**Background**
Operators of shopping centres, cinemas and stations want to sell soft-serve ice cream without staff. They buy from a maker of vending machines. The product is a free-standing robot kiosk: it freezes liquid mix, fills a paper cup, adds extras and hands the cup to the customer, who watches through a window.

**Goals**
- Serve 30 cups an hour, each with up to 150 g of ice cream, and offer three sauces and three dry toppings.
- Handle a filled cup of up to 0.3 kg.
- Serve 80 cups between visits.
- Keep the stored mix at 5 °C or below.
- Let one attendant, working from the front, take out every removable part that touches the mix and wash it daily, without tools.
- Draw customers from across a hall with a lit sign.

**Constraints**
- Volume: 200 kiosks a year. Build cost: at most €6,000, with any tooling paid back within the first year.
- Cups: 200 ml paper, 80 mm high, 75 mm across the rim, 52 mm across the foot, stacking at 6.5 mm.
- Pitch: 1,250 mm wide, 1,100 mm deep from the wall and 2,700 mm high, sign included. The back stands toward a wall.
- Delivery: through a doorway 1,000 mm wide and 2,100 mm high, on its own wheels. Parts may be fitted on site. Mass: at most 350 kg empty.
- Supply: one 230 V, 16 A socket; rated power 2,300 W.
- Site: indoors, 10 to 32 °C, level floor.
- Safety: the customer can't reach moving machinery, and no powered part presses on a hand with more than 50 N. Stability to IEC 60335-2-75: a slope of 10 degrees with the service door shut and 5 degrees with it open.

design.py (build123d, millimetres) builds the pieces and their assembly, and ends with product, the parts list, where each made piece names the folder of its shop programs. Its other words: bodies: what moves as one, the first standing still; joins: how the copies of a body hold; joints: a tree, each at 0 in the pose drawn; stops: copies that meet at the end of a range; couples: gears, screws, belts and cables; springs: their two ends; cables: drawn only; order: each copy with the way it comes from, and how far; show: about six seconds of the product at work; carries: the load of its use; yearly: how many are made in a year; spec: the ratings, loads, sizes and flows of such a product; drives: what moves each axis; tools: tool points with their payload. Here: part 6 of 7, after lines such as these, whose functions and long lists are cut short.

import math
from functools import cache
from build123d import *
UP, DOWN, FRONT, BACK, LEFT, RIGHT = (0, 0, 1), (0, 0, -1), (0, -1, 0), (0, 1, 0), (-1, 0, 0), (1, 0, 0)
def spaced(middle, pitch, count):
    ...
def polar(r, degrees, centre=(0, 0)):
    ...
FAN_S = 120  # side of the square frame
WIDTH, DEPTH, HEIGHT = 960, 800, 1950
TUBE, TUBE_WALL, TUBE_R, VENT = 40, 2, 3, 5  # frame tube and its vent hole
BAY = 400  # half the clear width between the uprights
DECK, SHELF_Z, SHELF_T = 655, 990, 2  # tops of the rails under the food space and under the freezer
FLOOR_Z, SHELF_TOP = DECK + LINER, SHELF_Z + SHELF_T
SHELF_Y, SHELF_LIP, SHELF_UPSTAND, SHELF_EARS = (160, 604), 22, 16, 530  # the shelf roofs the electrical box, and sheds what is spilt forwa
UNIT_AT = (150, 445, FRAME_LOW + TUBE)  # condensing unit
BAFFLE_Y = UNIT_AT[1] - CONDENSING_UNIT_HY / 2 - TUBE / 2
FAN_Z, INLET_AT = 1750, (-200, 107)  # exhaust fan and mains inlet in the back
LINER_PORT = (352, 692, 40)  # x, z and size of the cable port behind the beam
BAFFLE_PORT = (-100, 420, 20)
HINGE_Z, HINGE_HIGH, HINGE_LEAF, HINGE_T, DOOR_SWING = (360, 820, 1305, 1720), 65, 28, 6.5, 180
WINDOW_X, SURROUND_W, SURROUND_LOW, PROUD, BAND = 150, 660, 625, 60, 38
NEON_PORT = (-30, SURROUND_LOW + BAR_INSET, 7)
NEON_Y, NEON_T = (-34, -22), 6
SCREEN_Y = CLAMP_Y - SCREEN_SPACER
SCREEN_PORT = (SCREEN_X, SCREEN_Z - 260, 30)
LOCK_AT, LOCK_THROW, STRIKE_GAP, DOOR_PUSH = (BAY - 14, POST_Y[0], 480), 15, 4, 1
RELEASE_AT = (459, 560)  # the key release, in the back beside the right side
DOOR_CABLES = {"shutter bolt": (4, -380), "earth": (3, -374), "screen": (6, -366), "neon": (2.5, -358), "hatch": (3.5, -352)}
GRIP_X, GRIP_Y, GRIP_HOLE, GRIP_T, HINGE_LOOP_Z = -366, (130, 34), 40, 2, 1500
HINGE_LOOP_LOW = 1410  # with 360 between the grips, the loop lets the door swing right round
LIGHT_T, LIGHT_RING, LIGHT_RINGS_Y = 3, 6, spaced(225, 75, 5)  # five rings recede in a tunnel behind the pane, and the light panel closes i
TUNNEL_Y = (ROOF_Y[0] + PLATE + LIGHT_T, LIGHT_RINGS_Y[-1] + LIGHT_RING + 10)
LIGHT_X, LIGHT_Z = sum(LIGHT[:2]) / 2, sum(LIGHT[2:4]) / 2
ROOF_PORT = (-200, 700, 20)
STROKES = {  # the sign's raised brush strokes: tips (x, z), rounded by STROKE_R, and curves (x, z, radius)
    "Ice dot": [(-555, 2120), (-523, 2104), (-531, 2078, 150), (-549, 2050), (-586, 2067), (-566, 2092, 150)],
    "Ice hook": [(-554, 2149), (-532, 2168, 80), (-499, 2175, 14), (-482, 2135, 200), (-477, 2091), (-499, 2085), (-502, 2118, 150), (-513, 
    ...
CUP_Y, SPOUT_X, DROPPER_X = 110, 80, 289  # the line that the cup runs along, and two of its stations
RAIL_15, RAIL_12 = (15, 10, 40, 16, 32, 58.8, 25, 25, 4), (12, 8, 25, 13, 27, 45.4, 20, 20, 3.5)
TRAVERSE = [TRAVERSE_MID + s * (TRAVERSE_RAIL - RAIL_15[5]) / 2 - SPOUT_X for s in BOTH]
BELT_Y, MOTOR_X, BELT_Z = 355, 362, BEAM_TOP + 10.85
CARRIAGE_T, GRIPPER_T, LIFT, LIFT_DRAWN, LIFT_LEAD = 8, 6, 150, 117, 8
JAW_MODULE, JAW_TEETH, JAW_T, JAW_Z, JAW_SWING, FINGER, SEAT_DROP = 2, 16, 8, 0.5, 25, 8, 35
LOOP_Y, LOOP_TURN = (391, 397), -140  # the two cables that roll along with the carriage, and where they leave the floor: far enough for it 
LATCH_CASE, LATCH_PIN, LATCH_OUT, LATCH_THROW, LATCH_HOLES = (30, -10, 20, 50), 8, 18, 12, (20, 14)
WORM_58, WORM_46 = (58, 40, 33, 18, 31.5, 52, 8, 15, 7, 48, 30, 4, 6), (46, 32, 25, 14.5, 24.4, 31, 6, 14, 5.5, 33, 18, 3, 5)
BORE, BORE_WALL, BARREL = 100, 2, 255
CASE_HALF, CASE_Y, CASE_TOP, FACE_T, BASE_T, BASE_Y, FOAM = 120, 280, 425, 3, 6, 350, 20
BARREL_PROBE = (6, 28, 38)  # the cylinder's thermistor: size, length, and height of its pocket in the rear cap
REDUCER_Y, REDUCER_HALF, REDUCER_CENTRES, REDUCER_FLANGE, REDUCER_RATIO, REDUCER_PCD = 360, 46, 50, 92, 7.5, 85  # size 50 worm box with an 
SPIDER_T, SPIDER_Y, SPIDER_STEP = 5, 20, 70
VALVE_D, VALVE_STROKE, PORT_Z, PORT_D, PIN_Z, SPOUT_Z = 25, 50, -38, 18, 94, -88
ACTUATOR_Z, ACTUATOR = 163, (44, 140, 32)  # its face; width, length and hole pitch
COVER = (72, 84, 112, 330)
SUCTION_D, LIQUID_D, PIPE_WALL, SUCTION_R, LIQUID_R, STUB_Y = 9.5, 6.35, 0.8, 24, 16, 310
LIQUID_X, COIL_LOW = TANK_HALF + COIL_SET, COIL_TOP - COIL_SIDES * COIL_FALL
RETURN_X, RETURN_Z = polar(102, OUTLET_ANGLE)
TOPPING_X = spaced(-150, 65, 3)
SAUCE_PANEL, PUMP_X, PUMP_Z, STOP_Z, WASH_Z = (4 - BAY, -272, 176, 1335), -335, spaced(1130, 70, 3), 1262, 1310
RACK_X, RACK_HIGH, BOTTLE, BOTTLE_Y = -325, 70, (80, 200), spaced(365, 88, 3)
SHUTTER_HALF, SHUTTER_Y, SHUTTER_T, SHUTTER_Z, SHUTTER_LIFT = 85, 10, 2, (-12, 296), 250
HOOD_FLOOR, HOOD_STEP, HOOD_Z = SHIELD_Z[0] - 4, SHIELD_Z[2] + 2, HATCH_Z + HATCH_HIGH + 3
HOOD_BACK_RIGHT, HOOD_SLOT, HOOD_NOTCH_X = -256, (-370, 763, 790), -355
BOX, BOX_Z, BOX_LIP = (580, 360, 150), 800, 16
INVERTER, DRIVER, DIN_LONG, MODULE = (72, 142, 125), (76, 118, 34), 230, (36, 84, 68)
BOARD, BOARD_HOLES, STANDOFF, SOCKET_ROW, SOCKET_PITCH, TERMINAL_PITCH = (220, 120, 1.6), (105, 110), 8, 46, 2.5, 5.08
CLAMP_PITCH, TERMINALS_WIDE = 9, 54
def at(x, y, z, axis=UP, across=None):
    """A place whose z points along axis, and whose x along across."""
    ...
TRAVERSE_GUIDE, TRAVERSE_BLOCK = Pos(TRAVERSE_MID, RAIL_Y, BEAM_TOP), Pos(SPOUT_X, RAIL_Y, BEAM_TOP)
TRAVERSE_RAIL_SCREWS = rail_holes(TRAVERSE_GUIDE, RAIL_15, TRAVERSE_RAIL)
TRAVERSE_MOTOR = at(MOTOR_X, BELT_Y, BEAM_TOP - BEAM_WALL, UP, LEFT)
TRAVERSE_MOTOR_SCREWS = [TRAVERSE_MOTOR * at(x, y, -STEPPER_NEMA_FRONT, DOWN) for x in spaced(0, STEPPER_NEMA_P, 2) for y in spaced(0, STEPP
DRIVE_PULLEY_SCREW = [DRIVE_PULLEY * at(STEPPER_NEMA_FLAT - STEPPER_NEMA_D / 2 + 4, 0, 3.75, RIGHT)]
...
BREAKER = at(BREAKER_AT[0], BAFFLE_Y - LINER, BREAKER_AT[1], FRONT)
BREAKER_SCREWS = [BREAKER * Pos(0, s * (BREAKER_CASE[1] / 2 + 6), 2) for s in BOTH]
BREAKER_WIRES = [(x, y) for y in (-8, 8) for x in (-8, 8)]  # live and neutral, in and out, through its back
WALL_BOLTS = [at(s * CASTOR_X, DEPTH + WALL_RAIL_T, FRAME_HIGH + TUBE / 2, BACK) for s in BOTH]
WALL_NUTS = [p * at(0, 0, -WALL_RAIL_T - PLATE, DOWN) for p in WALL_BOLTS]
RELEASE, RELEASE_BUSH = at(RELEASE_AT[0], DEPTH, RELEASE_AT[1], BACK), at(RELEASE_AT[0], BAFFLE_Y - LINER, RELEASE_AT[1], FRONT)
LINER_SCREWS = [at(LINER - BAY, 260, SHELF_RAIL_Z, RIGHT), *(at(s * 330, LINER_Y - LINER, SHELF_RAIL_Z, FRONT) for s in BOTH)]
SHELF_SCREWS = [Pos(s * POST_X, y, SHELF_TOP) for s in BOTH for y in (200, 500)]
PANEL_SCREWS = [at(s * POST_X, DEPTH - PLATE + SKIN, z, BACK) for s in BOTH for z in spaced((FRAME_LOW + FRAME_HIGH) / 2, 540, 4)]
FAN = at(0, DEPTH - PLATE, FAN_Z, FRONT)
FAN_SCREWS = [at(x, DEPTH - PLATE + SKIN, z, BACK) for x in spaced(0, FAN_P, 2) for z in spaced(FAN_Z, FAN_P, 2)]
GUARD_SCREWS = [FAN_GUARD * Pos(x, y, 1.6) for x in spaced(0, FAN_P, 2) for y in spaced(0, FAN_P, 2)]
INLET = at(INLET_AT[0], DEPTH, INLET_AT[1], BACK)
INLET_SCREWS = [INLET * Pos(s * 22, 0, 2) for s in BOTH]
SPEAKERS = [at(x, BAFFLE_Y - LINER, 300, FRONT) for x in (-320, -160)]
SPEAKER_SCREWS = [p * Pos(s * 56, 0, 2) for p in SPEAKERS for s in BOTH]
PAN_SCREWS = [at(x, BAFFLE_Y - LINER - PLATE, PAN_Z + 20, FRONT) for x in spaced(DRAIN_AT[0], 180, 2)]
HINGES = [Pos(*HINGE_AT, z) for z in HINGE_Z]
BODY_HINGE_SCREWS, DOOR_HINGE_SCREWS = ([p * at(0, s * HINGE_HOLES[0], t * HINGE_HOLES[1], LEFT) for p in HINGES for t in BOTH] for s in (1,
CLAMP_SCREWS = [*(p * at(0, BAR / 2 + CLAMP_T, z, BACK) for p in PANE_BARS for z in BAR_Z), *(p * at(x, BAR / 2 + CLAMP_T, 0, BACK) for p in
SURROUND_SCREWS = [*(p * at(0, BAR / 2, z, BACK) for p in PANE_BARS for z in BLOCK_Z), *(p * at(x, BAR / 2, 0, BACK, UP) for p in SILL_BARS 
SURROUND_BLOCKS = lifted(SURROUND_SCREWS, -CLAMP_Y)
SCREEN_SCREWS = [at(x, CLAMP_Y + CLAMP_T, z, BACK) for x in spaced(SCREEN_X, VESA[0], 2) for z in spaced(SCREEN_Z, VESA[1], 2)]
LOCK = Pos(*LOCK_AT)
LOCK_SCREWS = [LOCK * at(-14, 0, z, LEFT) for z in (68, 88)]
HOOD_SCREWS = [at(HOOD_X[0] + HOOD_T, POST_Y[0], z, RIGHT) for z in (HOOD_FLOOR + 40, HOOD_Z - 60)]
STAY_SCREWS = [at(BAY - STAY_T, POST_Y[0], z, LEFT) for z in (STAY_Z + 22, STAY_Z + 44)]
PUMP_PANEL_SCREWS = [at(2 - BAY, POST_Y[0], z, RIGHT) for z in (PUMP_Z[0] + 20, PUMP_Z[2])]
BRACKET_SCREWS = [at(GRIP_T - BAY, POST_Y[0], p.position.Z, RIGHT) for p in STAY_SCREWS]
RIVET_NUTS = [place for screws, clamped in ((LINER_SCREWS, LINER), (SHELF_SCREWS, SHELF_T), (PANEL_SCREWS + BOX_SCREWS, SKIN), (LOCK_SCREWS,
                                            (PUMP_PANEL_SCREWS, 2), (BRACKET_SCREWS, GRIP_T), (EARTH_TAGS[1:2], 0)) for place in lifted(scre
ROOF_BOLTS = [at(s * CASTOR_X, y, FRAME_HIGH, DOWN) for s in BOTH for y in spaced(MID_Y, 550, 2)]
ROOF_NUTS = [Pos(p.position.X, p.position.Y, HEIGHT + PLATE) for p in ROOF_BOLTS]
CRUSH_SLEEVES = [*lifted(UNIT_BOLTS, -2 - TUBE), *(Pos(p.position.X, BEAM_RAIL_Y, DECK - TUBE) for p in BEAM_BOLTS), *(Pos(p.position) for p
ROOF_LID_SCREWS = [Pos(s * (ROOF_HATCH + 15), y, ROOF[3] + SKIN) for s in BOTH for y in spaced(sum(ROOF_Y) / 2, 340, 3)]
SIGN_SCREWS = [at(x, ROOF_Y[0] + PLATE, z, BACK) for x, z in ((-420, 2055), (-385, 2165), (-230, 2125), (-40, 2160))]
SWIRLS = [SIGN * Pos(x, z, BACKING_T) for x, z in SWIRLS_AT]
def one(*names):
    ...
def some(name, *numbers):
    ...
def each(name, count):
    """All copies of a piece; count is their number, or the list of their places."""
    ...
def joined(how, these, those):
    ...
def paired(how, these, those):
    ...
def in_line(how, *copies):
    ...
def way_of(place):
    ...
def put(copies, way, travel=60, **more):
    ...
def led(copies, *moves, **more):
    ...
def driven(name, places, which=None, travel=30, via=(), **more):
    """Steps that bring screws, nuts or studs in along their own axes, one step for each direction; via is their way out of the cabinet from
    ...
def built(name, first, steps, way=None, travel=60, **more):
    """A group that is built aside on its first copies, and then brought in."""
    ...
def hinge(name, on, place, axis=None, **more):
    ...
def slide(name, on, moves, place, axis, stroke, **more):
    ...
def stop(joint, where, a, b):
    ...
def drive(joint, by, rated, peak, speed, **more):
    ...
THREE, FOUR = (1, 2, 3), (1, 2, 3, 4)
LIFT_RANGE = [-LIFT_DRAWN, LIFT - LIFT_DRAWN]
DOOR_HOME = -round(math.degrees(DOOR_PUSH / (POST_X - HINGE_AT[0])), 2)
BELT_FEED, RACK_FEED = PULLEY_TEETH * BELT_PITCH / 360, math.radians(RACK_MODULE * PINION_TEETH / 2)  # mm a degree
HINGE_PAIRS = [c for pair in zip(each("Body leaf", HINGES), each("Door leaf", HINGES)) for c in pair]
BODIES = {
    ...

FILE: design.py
    "carriage": [*one("Traverse block", "Carriage plate", "Belt clamp", "Lift stepper", "Column", "Column cap", "Lift rail", "Lift buffer", "Junction box", "Shield"), "Sensor-2", "Sensor screw-2", *each("Shield screw", SHIELD_SCREWS),
                 *each("Carriage screw", CARRIAGE_SCREWS), *each("Clamp insert", CLAMP_BOLTS), *each("Clamp bolt", CLAMP_BOLTS), *each("Lift motor screw", LIFT_MOTOR_SCREWS), *each("Column screw", COLUMN_SCREWS),
                 *each("Cap screw", CAP_SCREWS), *each("Lift rail screw", LIFT_RAIL_SCREWS), *each("Junction screw", JUNCTION_SCREWS)],
    "traverse pulley": one("Traverse shaft", "Drive pulley", "Drive pulley screw"),
    "idler": one("Idler pulley"),
    "lift screw": one("Lift screw"),
    "gripper": [*one("Lift slide", "Lift block", "Gripper plate", "Lift nut", "Jaw motor", "Jaw pin", "Jaw stop", "Jaw clip", "Cup seat", "Cup"), "Sensor-5", "Sensor screw-5", *each("Slide screw", SLIDE_SCREWS), *each("Block screw", BLOCK_SCREWS),
                *each("Nut screw", NUT_SCREWS), *each("Jaw motor screw", JAW_MOTOR_SCREWS), *each("Seat screw", SEAT_SCREWS)],
    "right jaw": one("Right jaw", "Jaw shaft", "Jaw set screw"),
    "left jaw": one("Left jaw"),
    "beater": [*one("Beater shaft", "Helix", "Drive shaft", "Drive key", "Circlip", "Reducer wheel", "Shaft seal"), *each("Spider", SPIDERS), *each("Blade", BLADES), *each("Blade spring", BLADES)],
    "beater rotor": one("Motor shaft", "Reducer worm"),
    "agitator": one("Agitator shaft", "Agitator hub", "Agitator set screw", "Paddle"),
    "piston": one("Piston", "Actuator rod", "Release screw", "Piston ring", "Nose ring"),
    **{f"scroll {k}": [f"{name}-{k}" for name in ("Scroll", "Spindle", "Scroll pulley", "Scroll pulley screw")] + (one("Dropper shaft", "Scroll set screw") if k == 1 else []) for k in FOUR},
    "tensioner": one("Tensioner pulley"),
    **{f"auger {k}": [f"{name}-{k}" for name in ("Auger", "Auger shaft", "Auger set screw")] for k in THREE},
    **{f"pump {k}": some("Pump rotor", k) for k in THREE},
    "exhaust fan": one("Fan rotor"),
    "condenser fan": one("Condenser fan"),
    **{f"castor {k}": some("Castor fork", k) for k in FOUR},
    **{f"wheel {k}": some("Castor wheel", k) for k in FOUR},
}

# Set screws, earth screws and the screws of handler, motors and reducer go in with a thread-locking compound; the agitator's set screw, which is undone daily, goes in dry.
JOINS = [
    # frame and skins
    *joined("weld", some("Cross rail", 1, 3, 5), each("Front upright", 2)), *joined("weld", some("Cross rail", 2, 4, 6), each("Rear upright", 2)),
    *(j for rail in ("Deck rail", "Shelf rail") for j in paired("weld", each(rail, 2), some("Front upright", 2, 1)) + paired("weld", each(rail, 2), each("Rear upright", 2))),
    *joined("weld", one("Beam rail", "Box rail"), each("Deck rail", 2)), *joined("weld", ["Box rail-2"], each("Shelf rail", 2)),
    *joined("weld", each("Base runner", 2), [*some("Cross rail", 1, 2), *each("Unit rail", 2), "Floor plate-1"]), *joined("weld", each("Top runner", 2), [*some("Cross rail", 5, 6), "Top plate-1"]),
    *paired("weld", each("Castor boss", BOSSES), [*some("Base runner", 1, 2, 1, 2), "Cross rail-1"]), *paired("weld", each("Unit nut", UNIT_NUTS), some("Unit rail", 1, 2, 1, 2)),
    *paired("crimp", each("Rivet nut", RIVET_NUTS), ["Shelf rail-1", *some("Box rail", 2, 2), *some("Shelf rail", 1, 1, 2, 2), *some("Rear upright", 1, 1, 1, 1, 2, 2, 2, 2),
                                                   *some("Box rail", 1, 1, 2, 2), *some("Front upright", 1, 1, 2, 2, 1, 1, 2, 2, 2, 2), "Box rail-1"]),
    *paired("weld", each("Crush sleeve", CRUSH_SLEEVES), some("Unit rail", 1, 2, 1, 2) + 4 * one("Beam rail") + some("Top runner", 1, 1, 2, 2)),
    *joined("weld", one("Front ring"), each("Front upright", 2)), *joined("weld", one("Rear ring"), each("Rear upright", 2)),
    *joined("weld", one("Left skin", "Right skin"), one("Floor plate", "Top plate", "Front ring", "Rear ring")), *joined("weld", one("Floor plate", "Top plate"), one("Front ring", "Rear ring")),
    *paired("weld", each("Hinge bar", 2), one("Left skin", "Left rim")), ["Dust mat-1", "Floor plate-1", "rests"],
    *joined("weld", one("Baffle"), [*one("Left skin", "Right skin", "Floor plate", "Unit rail"), *each("Deck rail", 2)]), *joined("weld", one("Rear ring"), each("Wall nut", WALL_NUTS)),
    # food space
    ["Liner floor-1", "Liner wall-1", "weld"], ["Hood-1", "Hood back-1", "weld"], ["Pipe seal-1", "Baffle-1", "glue"], *joined("press", one("Baffle grommet", "Release bush"), one("Baffle")),
    ["Drain stub-1", "Trough-1", "weld"], ["Trough-1", "Liner floor-1", "rests"], ["Drip grid-1", "Trough-1", "rests"], ["Waste pan-1", "Pan fork-1", "rests"], ["Work light-1", "Shelf-1", "glue"],
    *joined("press", each("Deck nut", DECK_NUTS) + each("Mount nut", MOUNT_NUTS), one("Shelf")), *joined("press", each("Pump nut", PUMP_NUTS), one("Pump panel")), ["Inlet boot-1", "Inlet-1", "press"],
    # door
    *joined("weld", one("Door face"), [*one("Left rim", "Right rim", "Strike", "Cable tab", "Hatch frame"), *each("Sill bar", 2), *each("Pane bar", 2)]),
    *joined("glue", one("Surround face"), each("Surround block", SURROUND_BLOCKS) + one("Neon strip")), ["Left rim-1", "Right rim-1", "weld"],
    ["Door seal-1", "Front ring-1", "glue"], *joined("glue", each("Setting block", 2), one("Sill bar")), ["Hatch lining-1", "Door face-1", "glue"], ["Face grommet-1", "Door face-1", "press"], ["Clamp bush-1", "Pane clamp-1", "press"], ["Screen glass-1", "Screen case-1", "glue"],
    *joined("weld", one("Shutter"), each("Rack stud", RACK_STUDS)),
    # roof box and sign
    *joined("weld", one("Roof shell"), one("Neck", "Roof front", "Roof back")), *joined("weld", one("Neck"), each("Roof nut", ROOF_NUTS)), ["Light pane-1", "Roof front-1", "glue"],
    *joined("glue", each("Light tunnel", 2), one("Light pane", "Light panel") + each("Light ring", LIGHT_RINGS_Y)),
    *joined("glue", one("Sign backing"), one(*STROKES) + each("Swirl", SWIRLS)),
    # freezer
    *joined("weld", one("Barrel"), [*one("Freezer face", "Rear cap", "Feed tube", "Guide wire"), *each("Jacket ring", 2)]), *joined("weld", one("Jacket"), each("Jacket ring", 2)),
    *joined("weld", one("Tank floor"), ["Feed tube-1", *each("Tank half", 2)]), *joined("weld", each("Tank half", 2), one("Tank deck")), ["Tank half-1", "Tank half-2", "weld"],
    *joined("weld", one("Freezer face", "Casing", "Casing side"), one("Freezer base", "Tank deck")), ["Casing-1", "Casing side-1", "weld"],
    *joined("weld", one("Freezer face"), [*one("Casing", "Casing side"), *each("Head stud", HEAD_STUD_PLACES), *each("Face stud", FACE_STUDS)]),
    *joined("weld", one("Casing"), each("Valve arm", 2)), *joined("weld", one("Tank deck"), each("Bridge stud", 2)), ["Paddle-1", "Agitator hub-1", "weld"],
    *in_line("solder", "Unit pipes-1", "Liquid sleeve-1", "Liquid line-1", "Liquid tee-1", "Solenoid valve-1", "Expansion valve-1", "Inlet stub-1", "Jacket-1", "Outlet stub-1", "Suction tee-1", "Suction line-1", "Suction sleeve-1", "Unit pipes-1"),
    *in_line("solder", "Liquid tee-1", "Tank feed-1", "Liquid sleeve-2", "Solenoid valve-2", "Tank expansion valve-1", "Tank coil-1", "Pressure regulator-1", "Tank return-1", "Suction tee-1"),
    *joined("solder", one("Tank coil"), each("Tank half", 2)),
    ["Foam-1", "Casing-1", "glue"], ["Lagging-1", "Suction line-1", "glue"],  # the foam is poured and sticks by itself, and the lagging is glued at its ends only
    ["Tank lid-1", "Tank deck-1", "rests"], ["Air tube-1", "Feed tube-1", "rests"],
    ["Rear cap-1", "Rear bush-1", "press"], ["Shaft seal-1", "Beater shaft-1", "press"], ["Barrel probe-1", "Probe grommet-1", "press"], ["Head-1", "Front bush-1", "press"], ["Drip pan-1", "Freezer base-1", "rests"],
    *joined("weld", each("Spider", SPIDERS), one("Beater shaft", "Helix")), *joined("weld", one("Sauce bracket"), each("Sauce nozzle", SAUCE_NOZZLES)),
    # handler and dispensers
    *joined("press", one("Jaw pin", "Jaw stop"), one("Gripper plate")), ["Loop clamp-1", "Liner floor-1", "glue"], ["Cup-1", "Cup seat-1", "rests"], *joined("press", one("Belt clamp"), each("Clamp insert", 2)),
    *joined("press", one("Dropper base"), each("Scroll bush", 4)), *paired("press", each("Spindle", 4), each("Scroll", 4)), *joined("press", one("Dropper top"), each("Scroll pin", 3)),
    ["Magazine-1", "Dropper top-1", "rests"], *paired("rests", each("Hopper", 3), each("Auger housing", 3)),
    *paired("rests", each("Hopper lid", 3), each("Hopper", 3)), *joined("rests", each("Bottle", 3), one("Shelf")),
    # electrics
    *joined("snap", [*one("Terminals", "Earth block"), *each("Contactor", CONTACTORS)], one("Din rail")), *joined("press", each("Standoff", STANDOFFS) + one("Earth stud"), one("Electrical box")),
]

JOINTS = [
    slide("traverse", "cabinet", "carriage", TRAVERSE_BLOCK, RIGHT, TRAVERSE, after={"lift": LIFT_RANGE[0]}),  # the gripper goes into the pickup cell at its lowest
    slide("carriage bolt", "cabinet", "carriage pin", CARRIAGE_LATCH, UP, [0, LATCH_THROW]),
    hinge("traverse pulley", "cabinet", TRAVERSE_MOTOR), hinge("idler", "cabinet", IDLER),
    slide("lift", "carriage", "gripper", LIFT_SLIDE, UP, LIFT_RANGE), hinge("lift screw", "carriage", CARRIAGE),
    hinge("right jaw", "gripper", RIGHT_JAW, range=[0, JAW_SWING]), hinge("left jaw", "gripper", LEFT_JAW),
    hinge("beater", "cabinet", ALONG), hinge("beater rotor", "cabinet", BEATER_MOTOR), hinge("agitator", "cabinet", AGITATOR),
    slide("valve", "cabinet", "piston", VALVE, UP, [0, VALVE_STROKE]),
    *(hinge(f"scroll {k}", "cabinet", DROPPER * SCROLLS[k - 1]) for k in FOUR), hinge("tensioner", "cabinet", TENSIONER),
    *(hinge(f"auger {k}", "cabinet", AUGERS[k - 1]) for k in THREE),
    *(hinge(f"pump {k}", "cabinet", PUMPS[k - 1]) for k in THREE),
    slide("lock", "cabinet", "bolt", LOCK, UP, [0, LOCK_THROW]), slide("release", "cabinet", "release", RELEASE, BACK, [0, LOCK_THROW]),
    hinge("door", "cabinet", HINGES[0], DOWN, range=[DOOR_HOME, DOOR_SWING], after={"lock": LOCK_THROW}, holds_by="hand"),
    slide("shutter bolt", "door", "shutter pin", SHUTTER_LATCH, BACK, [0, LATCH_THROW]),
    slide("hatch", "door", "shutter", HATCH, UP, [0, SHUTTER_LIFT], after={"shutter bolt": LATCH_THROW}), hinge("hatch pinion", "door", HATCH_MOTOR),
    hinge("exhaust fan", "cabinet", FAN), hinge("condenser fan", "cabinet", UNIT * at(0, -130, 175, BACK)),
    *(hinge(f"castor {k}", "cabinet", CASTORS[k - 1]) for k in FOUR),
    *(hinge(f"wheel {k}", f"castor {k}", CASTOR_AXLES[k - 1]) for k in FOUR),
]

STOPS_MET = [
    *(stop("traverse", end, "Traverse block-1", buffer) for end, buffer in zip(TRAVERSE, each("End buffer", 2))),
    stop("lift", LIFT_RANGE[0], "Gripper plate-1", "Lift buffer-1"), stop("lift", LIFT_RANGE[1], "Lift block-1", "Column cap-1"),
    *(stop("right jaw", end, "Right jaw-1", "Jaw stop-1") for end in (0, JAW_SWING)),
    *(stop("valve", end, "Actuator rod-1", "Actuator case-1") for end in (0, VALVE_STROKE)),
    *(stop("lock", end, "Lock bolt-1", "Lock case-1") for end in (0, LOCK_THROW)),
    *(stop("release", end, "Release plug-1", "Release case-1") for end in (0, LOCK_THROW)),
    *(stop(joint, end, f"Bolt pin-{k}", f"Bolt case-{k}") for joint, k in (("shutter bolt", 1), ("carriage bolt", 2)) for end in (0, LATCH_THROW)),
    stop("hatch", 0, "Shutter-1", "Shutter stop-1"), stop("hatch", SHUTTER_LIFT, "Shutter-1", "Shutter stop-2"),
    stop("door", DOOR_HOME, "Strike-1", "Front upright-1"), stop("door", DOOR_SWING, "Door leaf-1", "Body leaf-1"),
]

COUPLES = [
    {"follows": "traverse pulley", "drive": "traverse", "ratio": 1 / BELT_FEED, "between": one("Drive pulley", "Belt clamp"), "belt": "Traverse belt-1"},
    {"follows": "idler", "drive": "traverse pulley", "between": one("Idler pulley", "Drive pulley"), "belt": "Traverse belt-1"},
    {"follows": "lift screw", "drive": "lift", "ratio": -360 / LIFT_LEAD, "between": one("Lift screw", "Lift nut"), "unit": True},
    {"follows": "left jaw", "drive": "right jaw", "ratio": -1, "between": one("Left jaw", "Right jaw")},
    {"follows": "beater rotor", "drive": "beater", "ratio": REDUCER_RATIO, "between": one("Reducer worm", "Reducer wheel"), "unit": True},
    *({"follows": f"scroll {k}", "drive": "scroll 1", "between": some("Scroll pulley", k, 1), "belt": "Dropper belt-1"} for k in FOUR[1:]),
    {"follows": "tensioner", "drive": "scroll 1", "between": one("Tensioner pulley", "Scroll pulley"), "belt": "Dropper belt-1"},
    {"follows": "release", "drive": "lock", "ratio": 1, "cable": True},
    {"follows": "hatch pinion", "drive": "hatch", "ratio": 1 / RACK_FEED, "between": one("Pinion", "Rack")},
]

DRIVES = [
    drive("traverse", one("Traverse stepper", "Traverse shaft"), 50, 110, 300),
    drive("lift", one("Lift stepper", "Lift screw"), 90, 130, 80),
    drive("right jaw", one("Jaw motor", "Jaw shaft"), 1, 1, 60),  # its driver limits the current
    drive("beater", one("Beater motor", "Motor shaft"), 32, 48, 1120),
    drive("agitator", one("Agitator motor", "Agitator shaft"), 1, 2.5, 360),
    drive("valve", one("Actuator case", "Actuator rod"), 300, 400, 20),
    drive("scroll 1", one("Dropper motor", "Dropper shaft"), 1, 2.5, 360),
    *(drive(f"auger {k}", [f"Auger motor-{k}", f"Auger shaft-{k}"], 1, 2.5, 360) for k in THREE),
    *(drive(f"pump {k}", [f"Pump-{k}", f"Pump rotor-{k}"], 0.3, 0.6, 600) for k in THREE),
    drive("hatch", one("Hatch motor", "Hatch shaft"), 36, 36, 130),
    drive("lock", one("Lock case", "Lock bolt"), 80, 100, 30),
    *(drive(joint, [f"Bolt case-{k}", f"Bolt pin-{k}"], 15, 15, 200) for joint, k in (("shutter bolt", 1), ("carriage bolt", 2))),
    drive("exhaust fan", one("Fan frame", "Fan rotor"), 0.01, 0.02, 13200),
    drive("condenser fan", one("Condenser", "Condenser fan"), 0.15, 0.25, 7800),
]

under = lambda screws, slider, half: [k + 1 for k, p in enumerate(screws) if (p.position - slider.position).length < half + 4]
UNDER_BLOCK, UNDER_SLIDE = under(TRAVERSE_RAIL_SCREWS, TRAVERSE_BLOCK, RAIL_15[5] / 2), under(LIFT_RAIL_SCREWS, LIFT_SLIDE, RAIL_12[5] / 2)
OUT_FRONT, OUT_BACK = (0, -DEPTH, 0), (0, DEPTH, 0)
sensor = lambda k: [put(some("Sensor", k), way_of(SENSOR_SCREWS[k - 1]), 20), *driven("Sensor screw", SENSOR_SCREWS, [k], 20)]

ORDER = [
    # frame and skins
    {"put": each("Base runner", 2)}, put(some("Castor boss", 1, 2, 3, 4), DOWN), put(some("Cross rail", 1, 2) + each("Unit rail", 2), UP), put(["Castor boss-5"], DOWN),
    put(each("Front upright", 2) + each("Rear upright", 2), UP), put(one("Baffle"), UP, HEIGHT), put(each("Deck rail", 2), UP, HEIGHT), put(some("Cross rail", 3, 4), UP, HEIGHT), put(one("Beam rail", "Box rail"), UP, HEIGHT),
    put(each("Shelf rail", 2), UP, HEIGHT), put(["Box rail-2"], UP, HEIGHT), put(some("Cross rail", 5, 6), UP), put(each("Top runner", 2), UP),
    put(each("Crush sleeve", CRUSH_SLEEVES), UP), *driven("Unit nut", UNIT_NUTS), *driven("Rivet nut", RIVET_NUTS),
    put(one("Front ring"), FRONT), *built("rear ring", one("Rear ring"), driven("Wall nut", WALL_NUTS), BACK), put(one("Floor plate"), DOWN), put(one("Top plate"), UP),
    *built("left side", one("Left skin"), [put(one("Hinge bar"), RIGHT, 200)], LEFT, 200), put(one("Right skin"), RIGHT, 200),
    put([f"Castor {part}-{k}" for k in FOUR for part in ("stem", "fork", "wheel")], DOWN), *built("foot", one("Levelling foot", "Foot stud"), [put(one("Foot nut"), UP)], DOWN),
    # machine bay
    led(one("Dust mat"), (0, 0, 120), OUT_FRONT), led(one("Bay gland"), (0, 0, -30), OUT_BACK), put(one("Baffle grommet", "Release bush"), FRONT, 20),
    put(one("Release case", "Release plug"), BACK, 80), led(["Ring nut-3"], (0, -90, 0), (-100, 0, 0), OUT_BACK), put(one("Breaker"), FRONT, 400), *driven("Breaker screw", BREAKER_SCREWS),
    put(one("Condenser", "Condenser fan", "Compressor", "Unit pipes"), BACK, DEPTH), *driven("Unit bolt", UNIT_BOLTS, travel=55),
    put(each("Speaker", 2) + one("Pan fork"), FRONT, 400), *driven("Speaker screw", SPEAKER_SCREWS), *driven("Pan screw", PAN_SCREWS), put(one("Waste pan"), FRONT, 400),
    put(one("Inlet"), BACK), *driven("Inlet screw", INLET_SCREWS), put(one("Inlet boot"), FRONT, 40), put(one("Lock case", "Lock bolt"), FRONT), *driven("Lock screw", LOCK_SCREWS, travel=40),
    *built("liner", one("Liner floor"), [put(one("Liner wall"), UP)], FRONT, 450), *driven("Liner screw", LINER_SCREWS), put(one("Liner grommet"), FRONT, 20), put(one("Loop clamp"), FRONT, 400),
    # cup handler
    *built("handler", one("Beam"), [
        put(one("Traverse rail", "Traverse block"), UP), *driven("Traverse rail screw", TRAVERSE_RAIL_SCREWS, [k + 1 for k in range(len(TRAVERSE_RAIL_SCREWS)) if k + 1 not in UNDER_BLOCK]),
        *driven("Traverse rail screw", TRAVERSE_RAIL_SCREWS, UNDER_BLOCK, aside={"Traverse block-1": (-120, 0, 0)}), put(each("End buffer", 2), UP), *sensor(1),
        *built("traverse drive", one("Traverse stepper", "Traverse shaft"), [put(one("Drive pulley"), UP), *driven("Drive pulley screw", DRIVE_PULLEY_SCREW)], DOWN),
        *driven("Traverse motor screw", TRAVERSE_MOTOR_SCREWS, travel=70), put(one("Idler pulley", "Idler axle"), UP), *driven("Idler screw", IDLER_SCREW, travel=40), *driven("Idler nut", IDLER_NUT),
        put(["Bolt case-2", "Bolt pin-2"], DOWN), *driven("Carriage bolt screw", CARRIAGE_LATCH_SCREWS),
        *built("belt clamp", one("Belt clamp"), [put(each("Clamp insert", 2), UP)], UP), {"put": one("Traverse belt"), "in_place": "wound"},
        *built("carriage", one("Carriage plate"), [
            put(one("Lift stepper", "Lift screw", "Lift nut"), DOWN, 220), *driven("Lift motor screw", LIFT_MOTOR_SCREWS), put(one("Lift buffer"), UP), *sensor(2),
            *built("column", one("Column"), [
                put(one("Lift rail", "Lift slide"), FRONT), *driven("Lift rail screw", LIFT_RAIL_SCREWS, [k + 1 for k in range(len(LIFT_RAIL_SCREWS)) if k + 1 not in UNDER_SLIDE]),
                *driven("Lift rail screw", LIFT_RAIL_SCREWS, UNDER_SLIDE, aside={"Lift slide-1": (0, 0, -80)})], UP, 240), *driven("Column screw", COLUMN_SCREWS),
            *built("gripper", one("Gripper plate"), [
                put(one("Jaw pin", "Jaw stop", "Lift block"), UP), *driven("Block screw", BLOCK_SCREWS), *sensor(5), put(one("Jaw motor", "Jaw shaft"), DOWN), *driven("Jaw motor screw", JAW_MOTOR_SCREWS),
                put(one("Right jaw"), UP), *driven("Jaw set screw", JAW_SET_SCREW), put(one("Left jaw"), UP), put(one("Jaw clip"), LEFT), put(one("Cup seat"), DOWN), *driven("Seat screw", SEAT_SCREWS)], UP, 140),
            *driven("Nut screw", NUT_SCREWS), *driven("Slide screw", SLIDE_SCREWS, travel=14), put(one("Column cap"), UP), *driven("Cap screw", CAP_SCREWS)], UP),
        *driven("Carriage screw", CARRIAGE_SCREWS), *driven("Clamp bolt", CLAMP_BOLTS), put(one("Junction box"), UP), *driven("Junction screw", JUNCTION_SCREWS),
        put(one("Shield"), RIGHT, 100), *driven("Shield screw", SHIELD_SCREWS)], FRONT, 450),
    *driven("Beam bolt", BEAM_BOLTS, travel=60), *driven("Beam nut", BEAM_NUTS), put(one("Cup"), UP, 100),
    *built("trough", one("Trough"), [put(one("Drain stub"), DOWN)], path=[(0, 0, 45), OUT_FRONT]), led(one("Drip grid"), (0, 0, 20), OUT_FRONT),
    *built("shelf", one("Shelf"), [put(one("Work light") + each("Deck nut", DECK_NUTS) + each("Mount nut", MOUNT_NUTS), DOWN)], turn={"at": (-BAY - TUBE, 0, SHELF_Z), "axis": FRONT, "angle": 35}, path=[(70, 0, 0), OUT_FRONT]), 
    *driven("Shelf screw", SHELF_SCREWS, (1, 2), via=[(70, 0, 0), OUT_FRONT]), *driven("Shelf screw", SHELF_SCREWS, (3, 4), via=[(-70, 0, 0), OUT_FRONT]),
    # freezer
    *built("freezer", one("Barrel"), [
        put(one("Guide wire"), BACK, BARREL), put(["Jacket ring-1"], FRONT), put(["Jacket ring-2"], BACK), put(one("Jacket"), BACK, BARREL), put(one("Rear cap"), BACK),
        put(one("Inlet stub"), RIGHT), put(one("Outlet stub"), Vector(RETURN_X, 0, RETURN_Z).normalized()),
        *built("freezer face", one("Freezer face"), [put(each("Face stud", FACE_STUDS), BACK), put(each("Head stud", HEAD_STUD_PLACES), FRONT)], FRONT), put(one("Freezer base"), DOWN), put(one("Feed tube"), UP),
        *built("tank", one("Tank floor"), [put(["Tank half-1"], UP), put(["Tank half-2"], RIGHT), put(one("Tank coil"), UP, 320)], UP, 400),
        put(one("Casing"), BACK, 400), put(one("Casing side"), LEFT), put(each("Valve arm", 2), RIGHT), *built("deck", one("Tank deck"), [put(each("Bridge stud", 2), DOWN)], UP),
        # all is welded, brazed and passivated before the foam goes in through the base
        put(one("Probe grommet"), BACK), {"put": one("Foam"), "in_place": "poured"}, put(one("Barrel probe"), BACK),
        put(one("Rear bush"), FRONT, BARREL + 40), put(one("Air tube"), UP, 400),
        *built("bridge", one("Tank bridge"), [
            put(one("Agitator motor", "Agitator shaft"), UP), *driven("Agitator motor screw", AGITATOR_MOTOR_SCREWS), *built("paddle", one("Agitator hub"), [put(one("Paddle"), DOWN)], DOWN),
            *driven("Agitator set screw", AGITATOR_SET_SCREW), put(one("Mix probe"), DOWN), *driven("Probe nut", PROBE_NUT)], UP, 320), *driven("Bridge nut", BRIDGE_NUTS), put(one("Tank lid"), UP)], FRONT, DEPTH),
    *driven("Freezer screw", FREEZER_SCREWS), led(["Earth tag-4"], (0, 0, 20), OUT_BACK), *driven("Freezer earth screw", FREEZER_EARTH), led(one("Drip pan"), (0, 0, 15), OUT_BACK),
    *built("beater drive", one("Reducer case", "Reducer wheel", "Reducer worm"), [
        *built("drive shaft", one("Drive shaft"), [put(one("Drive key"), RIGHT)], FRONT, 140), put(one("Circlip"), BACK), put(one("Beater motor", "Motor cowl", "Motor shaft"), LEFT),
        *driven("Motor bolt", MOTOR_BOLTS, (1, 4), 22, [(0, 100, 0)]), *driven("Motor bolt", MOTOR_BOLTS, (2, 3), 22, [(0, -100, 0)]),
        put(one("Reducer mount"), FRONT), *driven("Reducer screw", REDUCER_SCREWS)], path=[(0, 50, 0), (0, 0, 25), OUT_BACK]), *driven("Mount screw", REDUCER_FOOT_SCREWS, travel=28, via=[OUT_BACK]),
    *built("beater", one("Beater shaft"), [
        put(one("Spider"), BACK, 320), *(put([copy], BACK, 320) for k in THREE for copy in (f"Blade spring-{k}", f"Spider-{k + 1}")), put(one("Helix"), BACK, 320, lead=3 * SPIDER_STEP, at=ALONG.position),
        *(put(some("Blade", k), Plane(BLADES[k - 1]).x_dir, 30) for k in THREE), put(one("Shaft seal"), BACK, 70)], FRONT, 500),
    *built("valve drive", one("Valve bracket"), [put(one("Actuator case", "Actuator rod"), UP, 80), *driven("Actuator screw", ACTUATOR_SCREWS)], FRONT, 200), *driven("Face nut", FACE_NUTS, (1, 2)),
    *built("head", one("Head"), [put(one("Front bush", "Head ring"), BACK), *built("nozzle", one("Nozzle"), [put(one("Nozzle ring"), UP)], DOWN), *driven("Nozzle screw", NOZZLE_SCREWS),
                                 *built("piston", one("Piston"), [put(one("Piston ring"), DOWN, 80), put(one("Nose ring"), DOWN)], UP, 180)], FRONT, 200),
    *driven("Star knob", KNOBS), put(one("Release screw"), RIGHT, 40), put(one("Valve cover"), FRONT, 200),
    *built("sauce nozzles", one("Sauce bracket"), [put(each("Sauce nozzle", 3), DOWN)], FRONT, 200), *driven("Face nut", FACE_NUTS, (3, 4, 5, 6)),
    # dispensers
    *built("pumps", one("Pump panel"), [
        *driven("Pump nut", PUMP_NUTS), put([f"{name}-{k}" for k in THREE for name in ("Pump", "Pump rotor")] + one("Stop button", "Wash button"), FRONT, 70), *driven("Pump screw", PUMP_SCREWS), put(each("Ring nut", 2), BACK)],
           FRONT, 250), *driven("Deck screw", DECK_SCREWS, (3, 4), via=[OUT_BACK]), *driven("Pump panel screw", PUMP_PANEL_SCREWS),
    *built("hood", one("Hood"), [put(one("Hood back"), BACK), *sensor(4)], FRONT, 200), *driven("Hood screw", HOOD_SCREWS),
    led(one("Bottle rack"), (0, 0, SHELF_UPSTAND + 4), OUT_BACK), *driven("Deck screw", DECK_SCREWS, (5, 6), via=[OUT_BACK]), led(each("Bottle", 3), (0, 0, 350), OUT_FRONT),
    *built("auger drives", one("Auger bracket"), [put([f"Auger {name}-{k}" for k in THREE for name in ("motor", "shaft")], BACK), *driven("Auger motor screw", AUGER_MOTOR_SCREWS)], FRONT, 450),
    *driven("Deck screw", DECK_SCREWS, (1, 2)), put(each("Auger", 3), FRONT, 350), *driven("Auger set screw", AUGER_SET_SCREWS),
    *(step for k in THREE for step in built(f"topping box {k}", some("Auger housing", k), [put(some("Hopper", k), UP), *driven("Hopper screw", HOPPER_SCREWS, [k]), put(some("Hopper lid", k), UP)], FRONT, 350)),
    *driven("Thumb screw", THUMB_SCREWS, travel=45, via=[OUT_FRONT]),
    *built("dropper", one("Dropper base"), [
        put(each("Scroll bush", 4) + each("Dropper post", 3), UP), *driven("Post screw", POST_SCREWS, THREE), *sensor(3), {"put": one("Dropper belt"), "in_place": "wound"},
        *(step for k in FOUR for step in built(f"scroll {k}", some("Scroll", k), [put(some("Spindle", k), DOWN), put(some("Scroll pulley", k), DOWN), *driven("Scroll pulley screw", SCROLL_PULLEY_SCREWS, [k])], UP, 90)),
        put(one("Tensioner pulley", "Tensioner axle"), UP), *driven("Tensioner screw", TENSIONER_SCREW, travel=50), *driven("Tensioner nut", TENSIONER_NUT),
        *built("dropper drive", one("Dropper top"), [put([*each("Scroll pin", 3), *one("Dropper motor", "Dropper shaft")], UP), *driven("Dropper motor screw", DROPPER_MOTOR_SCREWS)], UP),
        *driven("Post screw", POST_SCREWS, (4, 5, 6)), *driven("Scroll set screw", SCROLL_SET_SCREW), put(one("Magazine"), UP), put(one("Cup stack"), UP, 900), put(one("Magazine stay"), UP, 200)],
           path=[(0, 0, 6), (0, -60, 0), (-25, 0, 0), OUT_FRONT]),

    *driven("Dropper screw", DROPPER_SCREWS, travel=120, via=[OUT_FRONT]), *driven("Stay screw", STAY_SCREWS),
    *built("cable bracket", one("Cable bracket"), [put(one("Cable grip"), UP, 20)], FRONT, 200), *driven("Bracket screw", BRACKET_SCREWS),
    # electrics and refrigerant lines
    *built("electrical box", one("Electrical box"), [
        put(each("Standoff", STANDOFFS) + one("Earth stud"), FRONT), put(one("Earth tag"), BACK), *driven("Earth nut", EARTH_NUT),
        put([*one("Power supply", "Terminal cover", "Inverter", "Din rail", "Control board"), *each("Stepper driver", 2)], BACK, 200), *driven("Supply screw", SUPPLY_SCREWS),
        *driven("Gear screw", GEAR_SCREWS), *driven("Board screw", BOARD_SCREWS), put([*one("Terminals", "Earth block"), *each("Contactor", CONTACTORS)], BACK, 200), *driven("Box grommet", BOX_PORTS)],
           path=[(0, 156, 0), (0, 0, 45), OUT_BACK]),
    *driven("Box screw", BOX_SCREWS, travel=200, via=[(0, 0, 45), OUT_BACK]), led(one("Box lid"), (0, 60, 0), (0, 0, 45), OUT_BACK), *driven("Box lid screw", BOX_LID_SCREWS, via=[(0, 0, 45), OUT_BACK]),
    led(["Earth tag-2"], (0, 30, 0), (0, 0, 60), OUT_BACK), *driven("Frame earth screw", FRAME_EARTH, via=[(0, 0, 60), OUT_BACK]),
    led(one("Pipe bracket"), (-30, 0, 0), OUT_BACK), *driven("Pipe screw", PIPE_BRACKET_SCREWS), put(one("Suction sleeve", "Liquid sleeve"), BACK, 400),
    *built("suction side", one("Suction tee"), [put(one("Tank return"), UP), put(one("Pressure regulator"), UP)], BACK, 450), led(one("Suction line"), (0, 10, 0), (0, 0, 450), OUT_BACK),
    *built("liquid side", one("Liquid tee"), [put(one("Tank feed"), UP), *(put([copy], FRONT) for copy in ("Solenoid valve-1", "Expansion valve-1", "Liquid sleeve-2", "Solenoid valve-2", "Tank expansion valve-1"))], BACK, 450),
    *driven("Solenoid screw", SOLENOID_SCREWS), led(one("Liquid line"), (0, 10, 0), (0, 0, 450), OUT_BACK),
    *({"put": [copy], "in_place": "opened"} for copy in one("Lagging", "Suction clip", "Liquid clip", "Pipe seal")), *driven("Pipe screw", PIPE_BRACKET_SCREWS + CLIP_SCREWS, (3, 4)),
    # roof box and sign
    *built("roof", one("Neck"), [
        *driven("Roof nut", ROOF_NUTS), put(one("Roof shell"), UP), put(one("Roof front"), FRONT), put(one("Roof back"), BACK), put(one("Roof grommet"), UP, 20),
        *built("sign", one("Sign backing"), [put(one(*STROKES) + each("Swirl", SWIRLS), FRONT)], FRONT), *driven("Sign screw", SIGN_SCREWS, travel=60, via=[(100, 0, 0), (0, 0, 300)]),
        *built("light", one("Light tunnel"), [put(each("Light ring", LIGHT_RINGS_Y), RIGHT, 250), put(one("Light panel"), BACK), put(["Light tunnel-2"], RIGHT, 250), put(one("Light pane"), FRONT)],
               path=[(0, 100, 0), (-200, 0, 0), (0, 0, 300)]),
        put(one("Roof lid"), UP, 250), *driven("Roof lid screw", ROOF_LID_SCREWS)], UP), *driven("Roof bolt", ROOF_BOLTS, travel=95, via=[OUT_FRONT]),
    # door and rear panel
    put(one("Door seal"), FRONT), put(HINGE_PAIRS, LEFT), *driven("Body hinge screw", BODY_HINGE_SCREWS),
    *built("door", one("Door face"), [
        put(one("Left rim"), BACK), put(one("Right rim", "Strike", "Cable tab") + ["Hinge bar-2"], BACK), put(each("Pane bar", 2) + each("Sill bar", 2) + one("Hatch frame"), BACK),
        *built("surround", one("Surround face"), [put(each("Surround block", SURROUND_BLOCKS), BACK), put(one("Neon strip"), FRONT)], FRONT), *driven("Surround screw", SURROUND_SCREWS),
        put(one("Pane gasket", "Hatch lining", "Face grommet"), BACK), put(each("Setting block", 2), BACK), put(one("Pane"), BACK), put(["Pane gasket-2"], BACK), put(one("Pane clamp"), BACK), *driven("Clamp screw", CLAMP_SCREWS), put(one("Clamp bush"), BACK),
        put(each("Screen spacer", SCREEN_SCREWS), FRONT, 100), put(one("Screen case", "Screen glass"), FRONT, 100), *driven("Screen screw", SCREEN_SCREWS), put(each("Shutter stop", 2), BACK),
        *built("shutter", one("Shutter"), [put(each("Rack stud", RACK_STUDS), BACK), put(one("Rack"), BACK), *driven("Rack nut", RACK_NUTS), put(one("Left guide"), LEFT), put(one("Right guide"), RIGHT)], BACK),
        *built("shutter bolt", one("Bolt plate"), [put(one("Bolt case", "Bolt pin"), BACK), *driven("Shutter bolt screw", SHUTTER_LATCH_SCREWS)], BACK),
        *built("hatch drive", one("Hatch bracket"), [
            put(one("Hatch motor", "Hatch shaft"), RIGHT), *driven("Hatch motor screw", HATCH_MOTOR_SCREWS), put(one("Clutch hub"), LEFT), *driven("Clutch set screw", CLUTCH_SET_SCREW),
            *(put([copy], LEFT) for copy in ("Clutch lining-1", "Pinion-1", "Clutch lining-2", "Clutch washer-1", "Clutch spring-1", "Clutch nut-1"))], BACK),
        *driven("Guide screw", GUIDE_SCREWS), *driven("Hatch bracket screw", HATCH_BRACKET_SCREWS), put(["Cable grip-2"], UP, 20), put(["Earth tag-3"], RIGHT), *driven("Door earth screw", DOOR_EARTH)],
           FRONT, 150, aside={"Lock bolt-1": (0, 0, LOCK_THROW)}), *driven("Door hinge screw", DOOR_HINGE_SCREWS),
    *built("rear panel", one("Rear panel"), [put(one("Fan frame", "Fan rotor"), FRONT), *driven("Fan screw", FAN_SCREWS), put(one("Fan guard"), FRONT), *driven("Guard screw", GUARD_SCREWS)], BACK), *driven("Panel screw", PANEL_SCREWS),
    put(one("Wall rail"), BACK), *driven("Wall bolt", WALL_BOLTS),
]


def cable(d, *corners, finish="black rubber"):
    """Straight runs with a bend at each corner. A body's name among the corners carries those after it, and the cable hangs free from one body to the next."""
    runs = [("cabinet", [])]
    for corner in corners:
        if isinstance(corner, str):
            runs.append((corner, []))
        else:
            runs[-1][1].append(Vector(corner))
    through = []
    for body, points in runs:
        for k, (p, q) in enumerate(zip(points, points[1:])):
            way, first, last = (q - p).normalized(), k == 0, k == len(points) - 2
            back = min(3.6 * d, (q - p).length / (1.05 if first or last else 2.05))
            through += [[body, [round(c, 1) for c in point], [round(c, 3) for c in way]] for point in (p if first else p + way * back, q if last else q - way * back)]
    return {"d": d, "finish": finish, "through": through}


def route(start, *moves):
    """Corner points: each move is ("x", 120) to go along one axis to that value, or a point to go straight to."""
    points = [tuple(start)]
    for move in moves:
        points.append(tuple(move[1] if axis == move[0] else c for axis, c in zip("xyz", points[-1])) if isinstance(tuple(move)[0], str) else tuple(move))
    return points


X, Y, Z = (lambda to, axis=axis: (axis, to) for axis in "xyz")
spot = lambda place, x=0, y=0, z=0: (place * Pos(x, y, z)).position
socket = lambda name: spot(CONTROL_BOARD, *SOCKETS[name], BOARD[2])
screw_pole = lambda name, side: socket(name) + Vector(-side * TERMINAL_PITCH / 2, 3, 0)
seat = lambda port, k, r=18, places=18: spot(port, *polar(r, 360 * k / places + 6))  # one of the places round a grommet's bore
tags = lambda motor, size, out=0: spot(motor, size[3] - size[0] - size[5] - 4 - out, 0, -size[2] / 2)
clamps = lambda module, wide, deep: lambda k, row: spot(module, spaced(0, CLAMP_PITCH, wide // CLAMP_PITCH)[k], 33 * row, deep - 30)  # each takes one conductor
supply_pole = lambda k: spot(SUPPLY, 102.3, 9.5 * k - 49.75, 19)
barrel = lambda k: spot(EARTH_TAGS[k], 18, 0, 2.8)
gland = lambda name: spot(GLAND, *BAY_WIRES[name][1])
LANE_Z, RISER_Y, WIRE_Y = SHELF_TOP + 22, SHELF_Y[1] + 18, 550
MAINS, LIVE, NEUTRAL, EARTH, LOW, RETURN, HOSE = "grey rubber", "brown plastic", "blue plastic", "#7fb03a plastic", "red plastic", "black plastic", "#f2ece0 plastic"


def out_of_box(start, port, k, x):
    """Through a side of the box: port 0 is on the left and 1 on the right."""
    _, y, z = seat(BOX_PORTS[port], k)
    return route(socket(start) if isinstance(start, str) else start, Y(y), Z(z), X(x))


def upward(start, port, k, x, *moves):
    """Out of the box, and up behind the shelf's upstand to the lane at x; what runs down a cable drips off outside."""
    out = out_of_box(start, port, k, (2 * port - 1) * max(abs(x), BOX[0] / 2 + 18 + 2 * k))
    return out[:-1] + route(out[-1], Y(RISER_Y), (x, RISER_Y, LANE_Z), *moves)


def down_to(x, z):
    """From the lane to a lower one, past the upstand."""
    return Y(SHELF_Y[1] - 24), (x, SHELF_Y[1] - 60, z)


def to_bay(name, start, *moves, **more):
    """Down through the box's floor and the gland."""
    return cable(BAY_WIRES[name][0], *route(start, Y(gland(name).Y), X(gland(name).X), *moves), **more)


def to_handler(start, k, x, z, *moves):
    """Through the side of the box and, at x and z, through the liner."""
    _, y, level = seat(BOX_PORTS[3], k, 13, 14)
    return route(start, Y(y), (200, y, level), X(x), Z(z), *moves)


def to_door(name, k, *moves, start=None, **more):
    """Up behind the bottles, and over to the door in a hanging loop."""
    d, x = DOOR_CABLES[name]
    return cable(d, *upward(start or name, 0, k, x, Z(HINGE_LOOP_Z + 100), Y(GRIP_Y[0]), Z(HINGE_LOOP_LOW)), "door", *route((x, GRIP_Y[1], HINGE_LOOP_LOW), *moves), **more)


def to_carriage(d, start, k, x, z, y):
    """Along the floor behind the beam, and up to the junction box in a rolling loop."""
    box = spot(JUNCTION, -20, y - JUNCTION.position.Y, 10)
    low = FLOOR_Z + 6
    crown = Vector(LOOP_TURN - (box.Z - low) / 2, y, (box.Z + low) / 2)
    return cable(d, *to_handler(start, k, x, z, Y(y), X(280), (200, y, low), X(LOOP_TURN)), "cabinet", crown + DOWN, crown + UP, "carriage", box - Vector(20, 0, 0), box)


def wire(d, a, b, finish):
    """Across the front of the switchgear."""
    return cable(d, *route(a, Y(WIRE_Y), (b.X, WIRE_Y, b.Z), b), finish=finish)


def supply_wire(k, b, finish):
    return cable(3, *route(supply_pole(k), X(30 - 2 * k), Y(WIRE_Y), (b.X, WIRE_Y, b.Z), b), finish=finish)


def to_breaker(k):
    """From above, behind the baffle, into the breaker's back."""
    end = spot(BREAKER, *BREAKER_WIRES[k], 8)
    return X(end.X), Y(BAFFLE_Y + 50 - 10 * (k // 2)), Z(end.Z), end


def sauce_hoses(k):
    """From the bottle to its pump, and on to its nozzle."""
    neck, inlet, outlet, nozzle = spot(BOTTLES[k], z=BOTTLE[1]), spot(PUMPS[k], 34, 11, 13), spot(PUMPS[k], 34, -11, 13), spot(SAUCE_NOZZLES[k], z=50)
    high = SAUCE_PANEL[3] + 25 + 10 * k
    return [cable(8, *route(neck, Z(high), X(-272 + 9 * k), Y(inlet.Y), Z(inlet.Z), inlet), finish=HOSE),
            cable(8, *route(outlet, X(-256), (-256, nozzle.Y, outlet.Z + 40), (-200, nozzle.Y, outlet.Z + 40), X(nozzle.X), nozzle), finish=HOSE)]


def capillary(valve, bulb_z):
    """From an expansion valve's head to the outlet of its own circuit."""
    head = spot(valve, 0, -34, 12)
    return cable(2, *route(head, Z(head.Z + 26), Y(FREEZER.position.Y + CASE_Y + 15), X(FREEZER.position.X + RETURN_X), Z(FREEZER.position.Z + bulb_z)), finish="copper")


DRIVE_POLE, COOLING_POLE, HANDLER_POLE = (clamps(module, MODULE[0], MODULE[2] - 8) for module in CONTACTORS)
TERMINAL, EARTH_CLAMP = clamps(TERMINALS, TERMINALS_WIDE, 46), clamps(EARTH_BLOCK, MODULE[0], 46)  # two columns of the terminals make a pole: live, neutral, and the handler's 24 V
DRIVER_POLE = lambda k, y: spot(DRIVERS[k], DRIVER[0] / 2 - 5, y, 20)
INVERTER_POLE = lambda x, z: spot(INVERTER_PLACE, x, 18 - INVERTER[1] / 2, z)
COIL_PLUG = lambda k: spot(SOLENOIDS[k], 15, -36, 0)
MOTOR_PLUG, BAFFLE_HOLE, DOOR_LANE_Y = spot(BEATER_MOTOR, 52, 97, -102), Vector(BAFFLE_PORT[0], BAFFLE_Y, BAFFLE_PORT[1]), 8
PHASES = ((0, "live", LIVE), (1, "neutral", NEUTRAL))
# Supply rails
#   230 V, 16 A: inlet -> earth-leakage breaker and main switch -> terminals -> 24 V supply (1.7 A), drive contactor -> inverter (7 A) -> beater motor (3.3 A), cooling contactor -> condensing unit with its fan (4.5 A).
#   Earth: inlet -> earth block -> a clamp and a wire each for the electrical box, the frame, the door, the freezer, the supply, the inverter (and on to the beater motor) and the condensing unit.
#   24 V, 14.6 A: supply -> control board (fuse 10 A): screen 2.5 A, lights 1.6 A, exhaust fan 0.16 A, lock 0.33 A, shutter bolt 0.25 A, solenoid valves 0.33 A each, contactor coils 0.17 A each, sensors, and the 5 V regulator.
#   24 V for the drives, from a second fuse of 10 A on the board through the drive contactor: valve, hatch, pumps and agitator. Two motors run at a time.
#   24 V for the handler, from the drives' rail through the handler contactor: both stepper drivers, jaws, dropper, augers, and the carriage bolt (0.25 A), which springs out without it. The jaws open before the shutter is unbolted.
# Stop circuit, in wires: the stop button drops all three contactors. The drive contactor needs the door shut, or the wash button held; the handler contactor needs the door shut and the shutter bolted.
# Drivers and inputs; each cable is named after its socket on the board
#   traverse (2.8 A) and lift (1.7 A): stepper drivers 1 and 2 (4.2 A), step and direction from the board; beater: inverter, on the RS-485 line that the screen shares.
#   jaws (held to 0.2 A), valve (1.2 A) and hatch (held to 1.5 A): H-bridges of 3.6 A. The board reads the hatch's current on a shunt, and sends the shutter back up when it meets a hand.
#   dropper, augers and agitator (2.5 A stalled), pumps (0.4 A), lock, shutter bolt, solenoid valves, cooling contactor and lights: low-side switches of 4 A.
#   home, lift, scroll, hand and cup sensors, mix level, the tank's and the cylinder's temperature, and the state of the stop circuit: inputs of the board. The speakers hang on the screen's amplifier.
CABLES = [
    # mains
    *(cable(4, *route(spot(INLET, 10 * k - 5, -4, -32), Y(690 - 6 * k), Z(545 + 6 * k), *to_breaker(k)), finish=colour) for k, _, colour in PHASES),
    *(to_bay(name, TERMINAL(2 * k, -1), Z(570 + 6 * k), *to_breaker(2 + k), finish=colour) for k, name, colour in PHASES),
    *(supply_wire(k, TERMINAL(2 * k + 1, -1), colour) for k, _, colour in PHASES),
    *(wire(4, TERMINAL(2 * k + n, 1), pole(k, 1), colour) for k, _, colour in PHASES for n, pole in enumerate((DRIVE_POLE, COOLING_POLE))),
    *(cable(4, *route(start, Y(570 - 6 * k), Z(730), X(INVERTER_POLE(8 * k - 26, 119 - 6 * k).X), INVERTER_POLE(8 * k - 26, 119 - 6 * k)), finish=colour)
      for k, (start, colour) in enumerate(((DRIVE_POLE(0, -1), LIVE), (DRIVE_POLE(1, -1), NEUTRAL), (EARTH_CLAMP(0, -1), EARTH)))),
    *(to_bay(name, start, Z(525 + 6 * k), X(UNIT_AT[0] + 6 * k - 6), Y(640), Z(UNIT_AT[2] + 172), spot(UNIT, 6 * k - 6, 148, 172), finish=colour)
      for k, (name, start, colour) in enumerate((("unit live", COOLING_POLE(0, -1), LIVE), ("unit neutral", COOLING_POLE(1, -1), NEUTRAL), ("unit earth", EARTH_CLAMP(1, -1), EARTH)))),
    cable(8, *route(INVERTER_POLE(14, 114), Z(700), X(-185), Z(BOX_PORTS[0].position.Z), X(-BOX[0] / 2 - 70), Y(RISER_Y + 24), Z(MOTOR_PLUG.Z), X(MOTOR_PLUG.X), MOTOR_PLUG), finish=MAINS),
    # earth
    to_bay("earth", EARTH_CLAMP(2, -1), Z(590), X(INLET_AT[0]), Y(725), Z(spot(INLET, 0, 4).Z), spot(INLET, 0, 4, -32), finish=EARTH), supply_wire(2, EARTH_CLAMP(3, -1), EARTH),
    cable(3, *route(barrel(0), X(-10), Y(WIRE_Y), (EARTH_CLAMP(0, 1).X, WIRE_Y, EARTH_CLAMP(0, 1).Z), EARTH_CLAMP(0, 1)), finish=EARTH),
    cable(3, *out_of_box(EARTH_CLAMP(1, 1), 0, 9, barrel(1).X), *route((barrel(1).X, seat(BOX_PORTS[0], 9).Y, 760), Y(barrel(1).Y), barrel(1)), finish=EARTH),
    cable(3, *upward(EARTH_CLAMP(2, 1), 0, 14, barrel(3).X, Y(barrel(3).Y + 50), barrel(3) + Vector(0, 20, 0), barrel(3)), finish=EARTH),
    # 24 V and signals inside the box
    supply_wire(7, screw_pole("supply", -1), LOW), supply_wire(4, screw_pole("supply", 1), RETURN), *(supply_wire(3 + 2 * k, DRIVER_POLE(k, -26), RETURN) for k in (0, 1)),
    wire(4, screw_pole("drive rail", 1), DRIVE_POLE(3, 1), LOW), wire(4, DRIVE_POLE(3, -1), screw_pole("drive rail", -1), LOW),
    wire(4, screw_pole("handler rail", 1), HANDLER_POLE(3, 1), LOW), wire(4, HANDLER_POLE(3, -1), TERMINAL(4, 1), LOW), wire(4, TERMINAL(5, 1), screw_pole("handler rail", -1), LOW),
    *(wire(3, TERMINAL(4 + k, -1), DRIVER_POLE(k, -32), LOW) for k in (0, 1)),
    *(wire(3, socket(f"{name} contactor"), spot(module, z=MODULE[2] - 8), LOW) for name, module in zip(("drive", "cooling", "handler"), CONTACTORS)),
    *(wire(4, socket(f"driver {k + 1}"), DRIVER_POLE(k, 30), MAINS) for k in (0, 1)), cable(4, *route(socket("inverter"), Y(545), Z(750), X(INVERTER_POLE(0, 94).X), INVERTER_POLE(0, 94))),
    # on the shelf and under the roof; the cables of mix probe and agitator end in plugs that pull off by hand, so that the bridge comes away for washing
    *(cable(3.5, *upward(f"auger {k + 1}", 0, 6 + k, TOPPING_X[k], Y(385), Z(tags(AUGER_MOTORS[k], WORM_58, 30).Z), tags(AUGER_MOTORS[k], WORM_58, 30), tags(AUGER_MOTORS[k], WORM_58))) for k in range(3)),
    *(cable(3, *upward(f"pump {k + 1}", 0, 1 + k, -258 + 4 * k, Y(215), Z(PUMP_Z[k]), X(PUMP_X + 16))) for k in range(3)),
    cable(3.5, *upward("stop button", 0, 0, -263, Y(205), Z(STOP_Z), X(PUMP_X + 10.3))), cable(3.5, *upward("wash button", 0, 17, -272, Y(200), Z(WASH_Z), X(PUMP_X + 10.3))),
    cable(3, *upward("hand sensor", 0, 10, -267, *down_to(-267, HOOD_Z - 3), Y(168), X(HOOD_NOTCH_X), Y(SENSORS[3].position.Y), X(spot(SENSORS[3], -5).X))),
    cable(4, *upward("roof light", 0, 4, ROOF_PORT[0], Y(ROOF_PORT[1]), Z(LIGHT_Z), X(LIGHT_X), Y(TUNNEL_Y[1]))),
    cable(3, *upward("exhaust fan", 0, 15, 0, Y(spot(FAN, z=2).Y - 4), Z(FAN_Z - FAN_S / 2))),
    cable(3, *upward("mix probe", 1, 0, 230, Y(480), Z(BRIDGE.position.Z + 60), X(PROBE_NUT[0].position.X), Y(PROBE_NUT[0].position.Y), Z(BRIDGE.position.Z + 14))),
    cable(3.5, *upward("agitator", 1, 2, 235, Y(510), Z(tags(AGITATOR_MOTOR, WORM_58).Z), X(SPOUT_X), tags(AGITATOR_MOTOR, WORM_58))),
    cable(3, *upward("barrel probe", 1, 4, 240, Y(BARREL_PORT.position.Y + 16), Z(1180), X(SPOUT_X), Z(BARREL_PORT.position.Z), spot(BARREL_PORT, z=BARREL - CASE_Y + BARREL_PROBE[1]))),
    *(cable(4, *upward(name, 1, 6 + 2 * k, 245 + 5 * k, Y(COIL_PLUG(k).Y), Z(COIL_PLUG(k).Z), COIL_PLUG(k))) for k, name in enumerate(("barrel valve", "tank valve"))),
    cable(4, *upward("valve", 1, 10, 225, Y(240), Z(FREEZER.position.Z + COVER[3] + 25), Y(CUP_Y + 12), X(SPOUT_X), Z(VALVE.position.Z + ACTUATOR_Z + ACTUATOR[1]))),
    cable(3, *upward("scroll sensor", 1, 12, 378, *down_to(378, spot(SENSORS[2], z=3).Z), Y(24), X(spot(SENSORS[2], 4).X), Y(spot(SENSORS[2], 0, -4).Y))),
    cable(3.5, *upward("dropper", 1, 14, 256, Y(320), X(tags(DROPPER_MOTOR, WORM_58, 25).X), Z(tags(DROPPER_MOTOR, WORM_58).Z), tags(DROPPER_MOTOR, WORM_58, 25), tags(DROPPER_MOTOR, WORM_58))),
    *(hose for k in range(3) for hose in sauce_hoses(k)),
    capillary(EXPANSION_VALVES[0], RETURN_Z + SUCTION_D / 2), capillary(EXPANSION_VALVES[1], COIL_LOW + LIQUID_D / 2),
    # door; the cables that run down it lie between the hatch and the window, clear of the shield
    to_door("earth", 5, Z(HINGE_LOOP_Z + 130), (barrel(2).X, barrel(2).Y, HINGE_LOOP_Z + 130), barrel(2), start=EARTH_CLAMP(3, 1), finish=EARTH),
    to_door("screen", 13, Z(HINGE_LOOP_Z + 100), X(SCREEN_PORT[0]), Z(SCREEN_PORT[1]), Y(SCREEN_Y)),
    to_door("neon", 12, Z(HINGE_LOOP_Z + 80), X(-202), (-202, DOOR_LANE_Y, HINGE_LOOP_Z), Z(725), (-202, GRIP_Y[1], 690), Z(NEON_PORT[1]), X(NEON_PORT[0]), Y(sum(NEON_Y) / 2), Z(SURROUND_LOW + BAND)),
    to_door("hatch", 11, Z(HINGE_LOOP_Z + 60), X(tags(HATCH_MOTOR, WORM_58).X), Z(1350), tags(HATCH_MOTOR, WORM_58, 60), tags(HATCH_MOTOR, WORM_58)),
    to_door("shutter bolt", 16, Z(HINGE_LOOP_Z + 60), X(-402), Z(spot(SHUTTER_LATCH, 0, 5).Z), X(spot(SHUTTER_LATCH, -LATCH_CASE[0] / 2).X)),
    cable(4, *route(spot(SPEAKERS[0], -20, 22, 10), Z(400), X(-380), Y(130), Z(350)),
          "door", *route((-380, 26, 350), Z(600), X(-195), Z(690), (-195, DOOR_LANE_Y, 725), Z(1060), (-195, 26, 1090), Z(SCREEN_PORT[1] - 8), X(SCREEN_PORT[0]), Y(SCREEN_Y))),
    cable(3, *route(spot(SPEAKERS[0], 20, 22, 10), Z(350), X(SPEAKERS[1].position.X), spot(SPEAKERS[1], 0, 22, 10))),
    to_bay("lock", socket("lock"), Z(580), X(BAFFLE_HOLE.X), Z(BAFFLE_HOLE.Z), Y(190), Z(540), X(LOCK_AT[0]), Y(LOCK_AT[1] + 16)),
    cable(5, "bolt", spot(LOCK, 0, 7.8, 23), spot(LOCK, 0, 20, 23), "cabinet", *route(spot(LOCK, 0, 55, 30), Y(150), (RELEASE_AT[0], 195, RELEASE_AT[1]), spot(RELEASE, z=-64)),
          "release", spot(RELEASE, z=-52), spot(RELEASE, z=-LOCK_THROW - 31)),  # the key release's pull cable
    # cup handler
    cable(6, *to_handler(DRIVER_POLE(0, -10), 7, MOTOR_X, spot(TRAVERSE_MOTOR, z=-47.6).Z, Y(spot(TRAVERSE_MOTOR, 0, -40).Y))),
    to_carriage(5, DRIVER_POLE(1, -10), 10, LINER_PORT[0] - 11, LINER_PORT[1], LOOP_Y[0]), to_carriage(5, socket("carriage"), 13, LINER_PORT[0] - 5, LINER_PORT[1] - 10, LOOP_Y[1]),
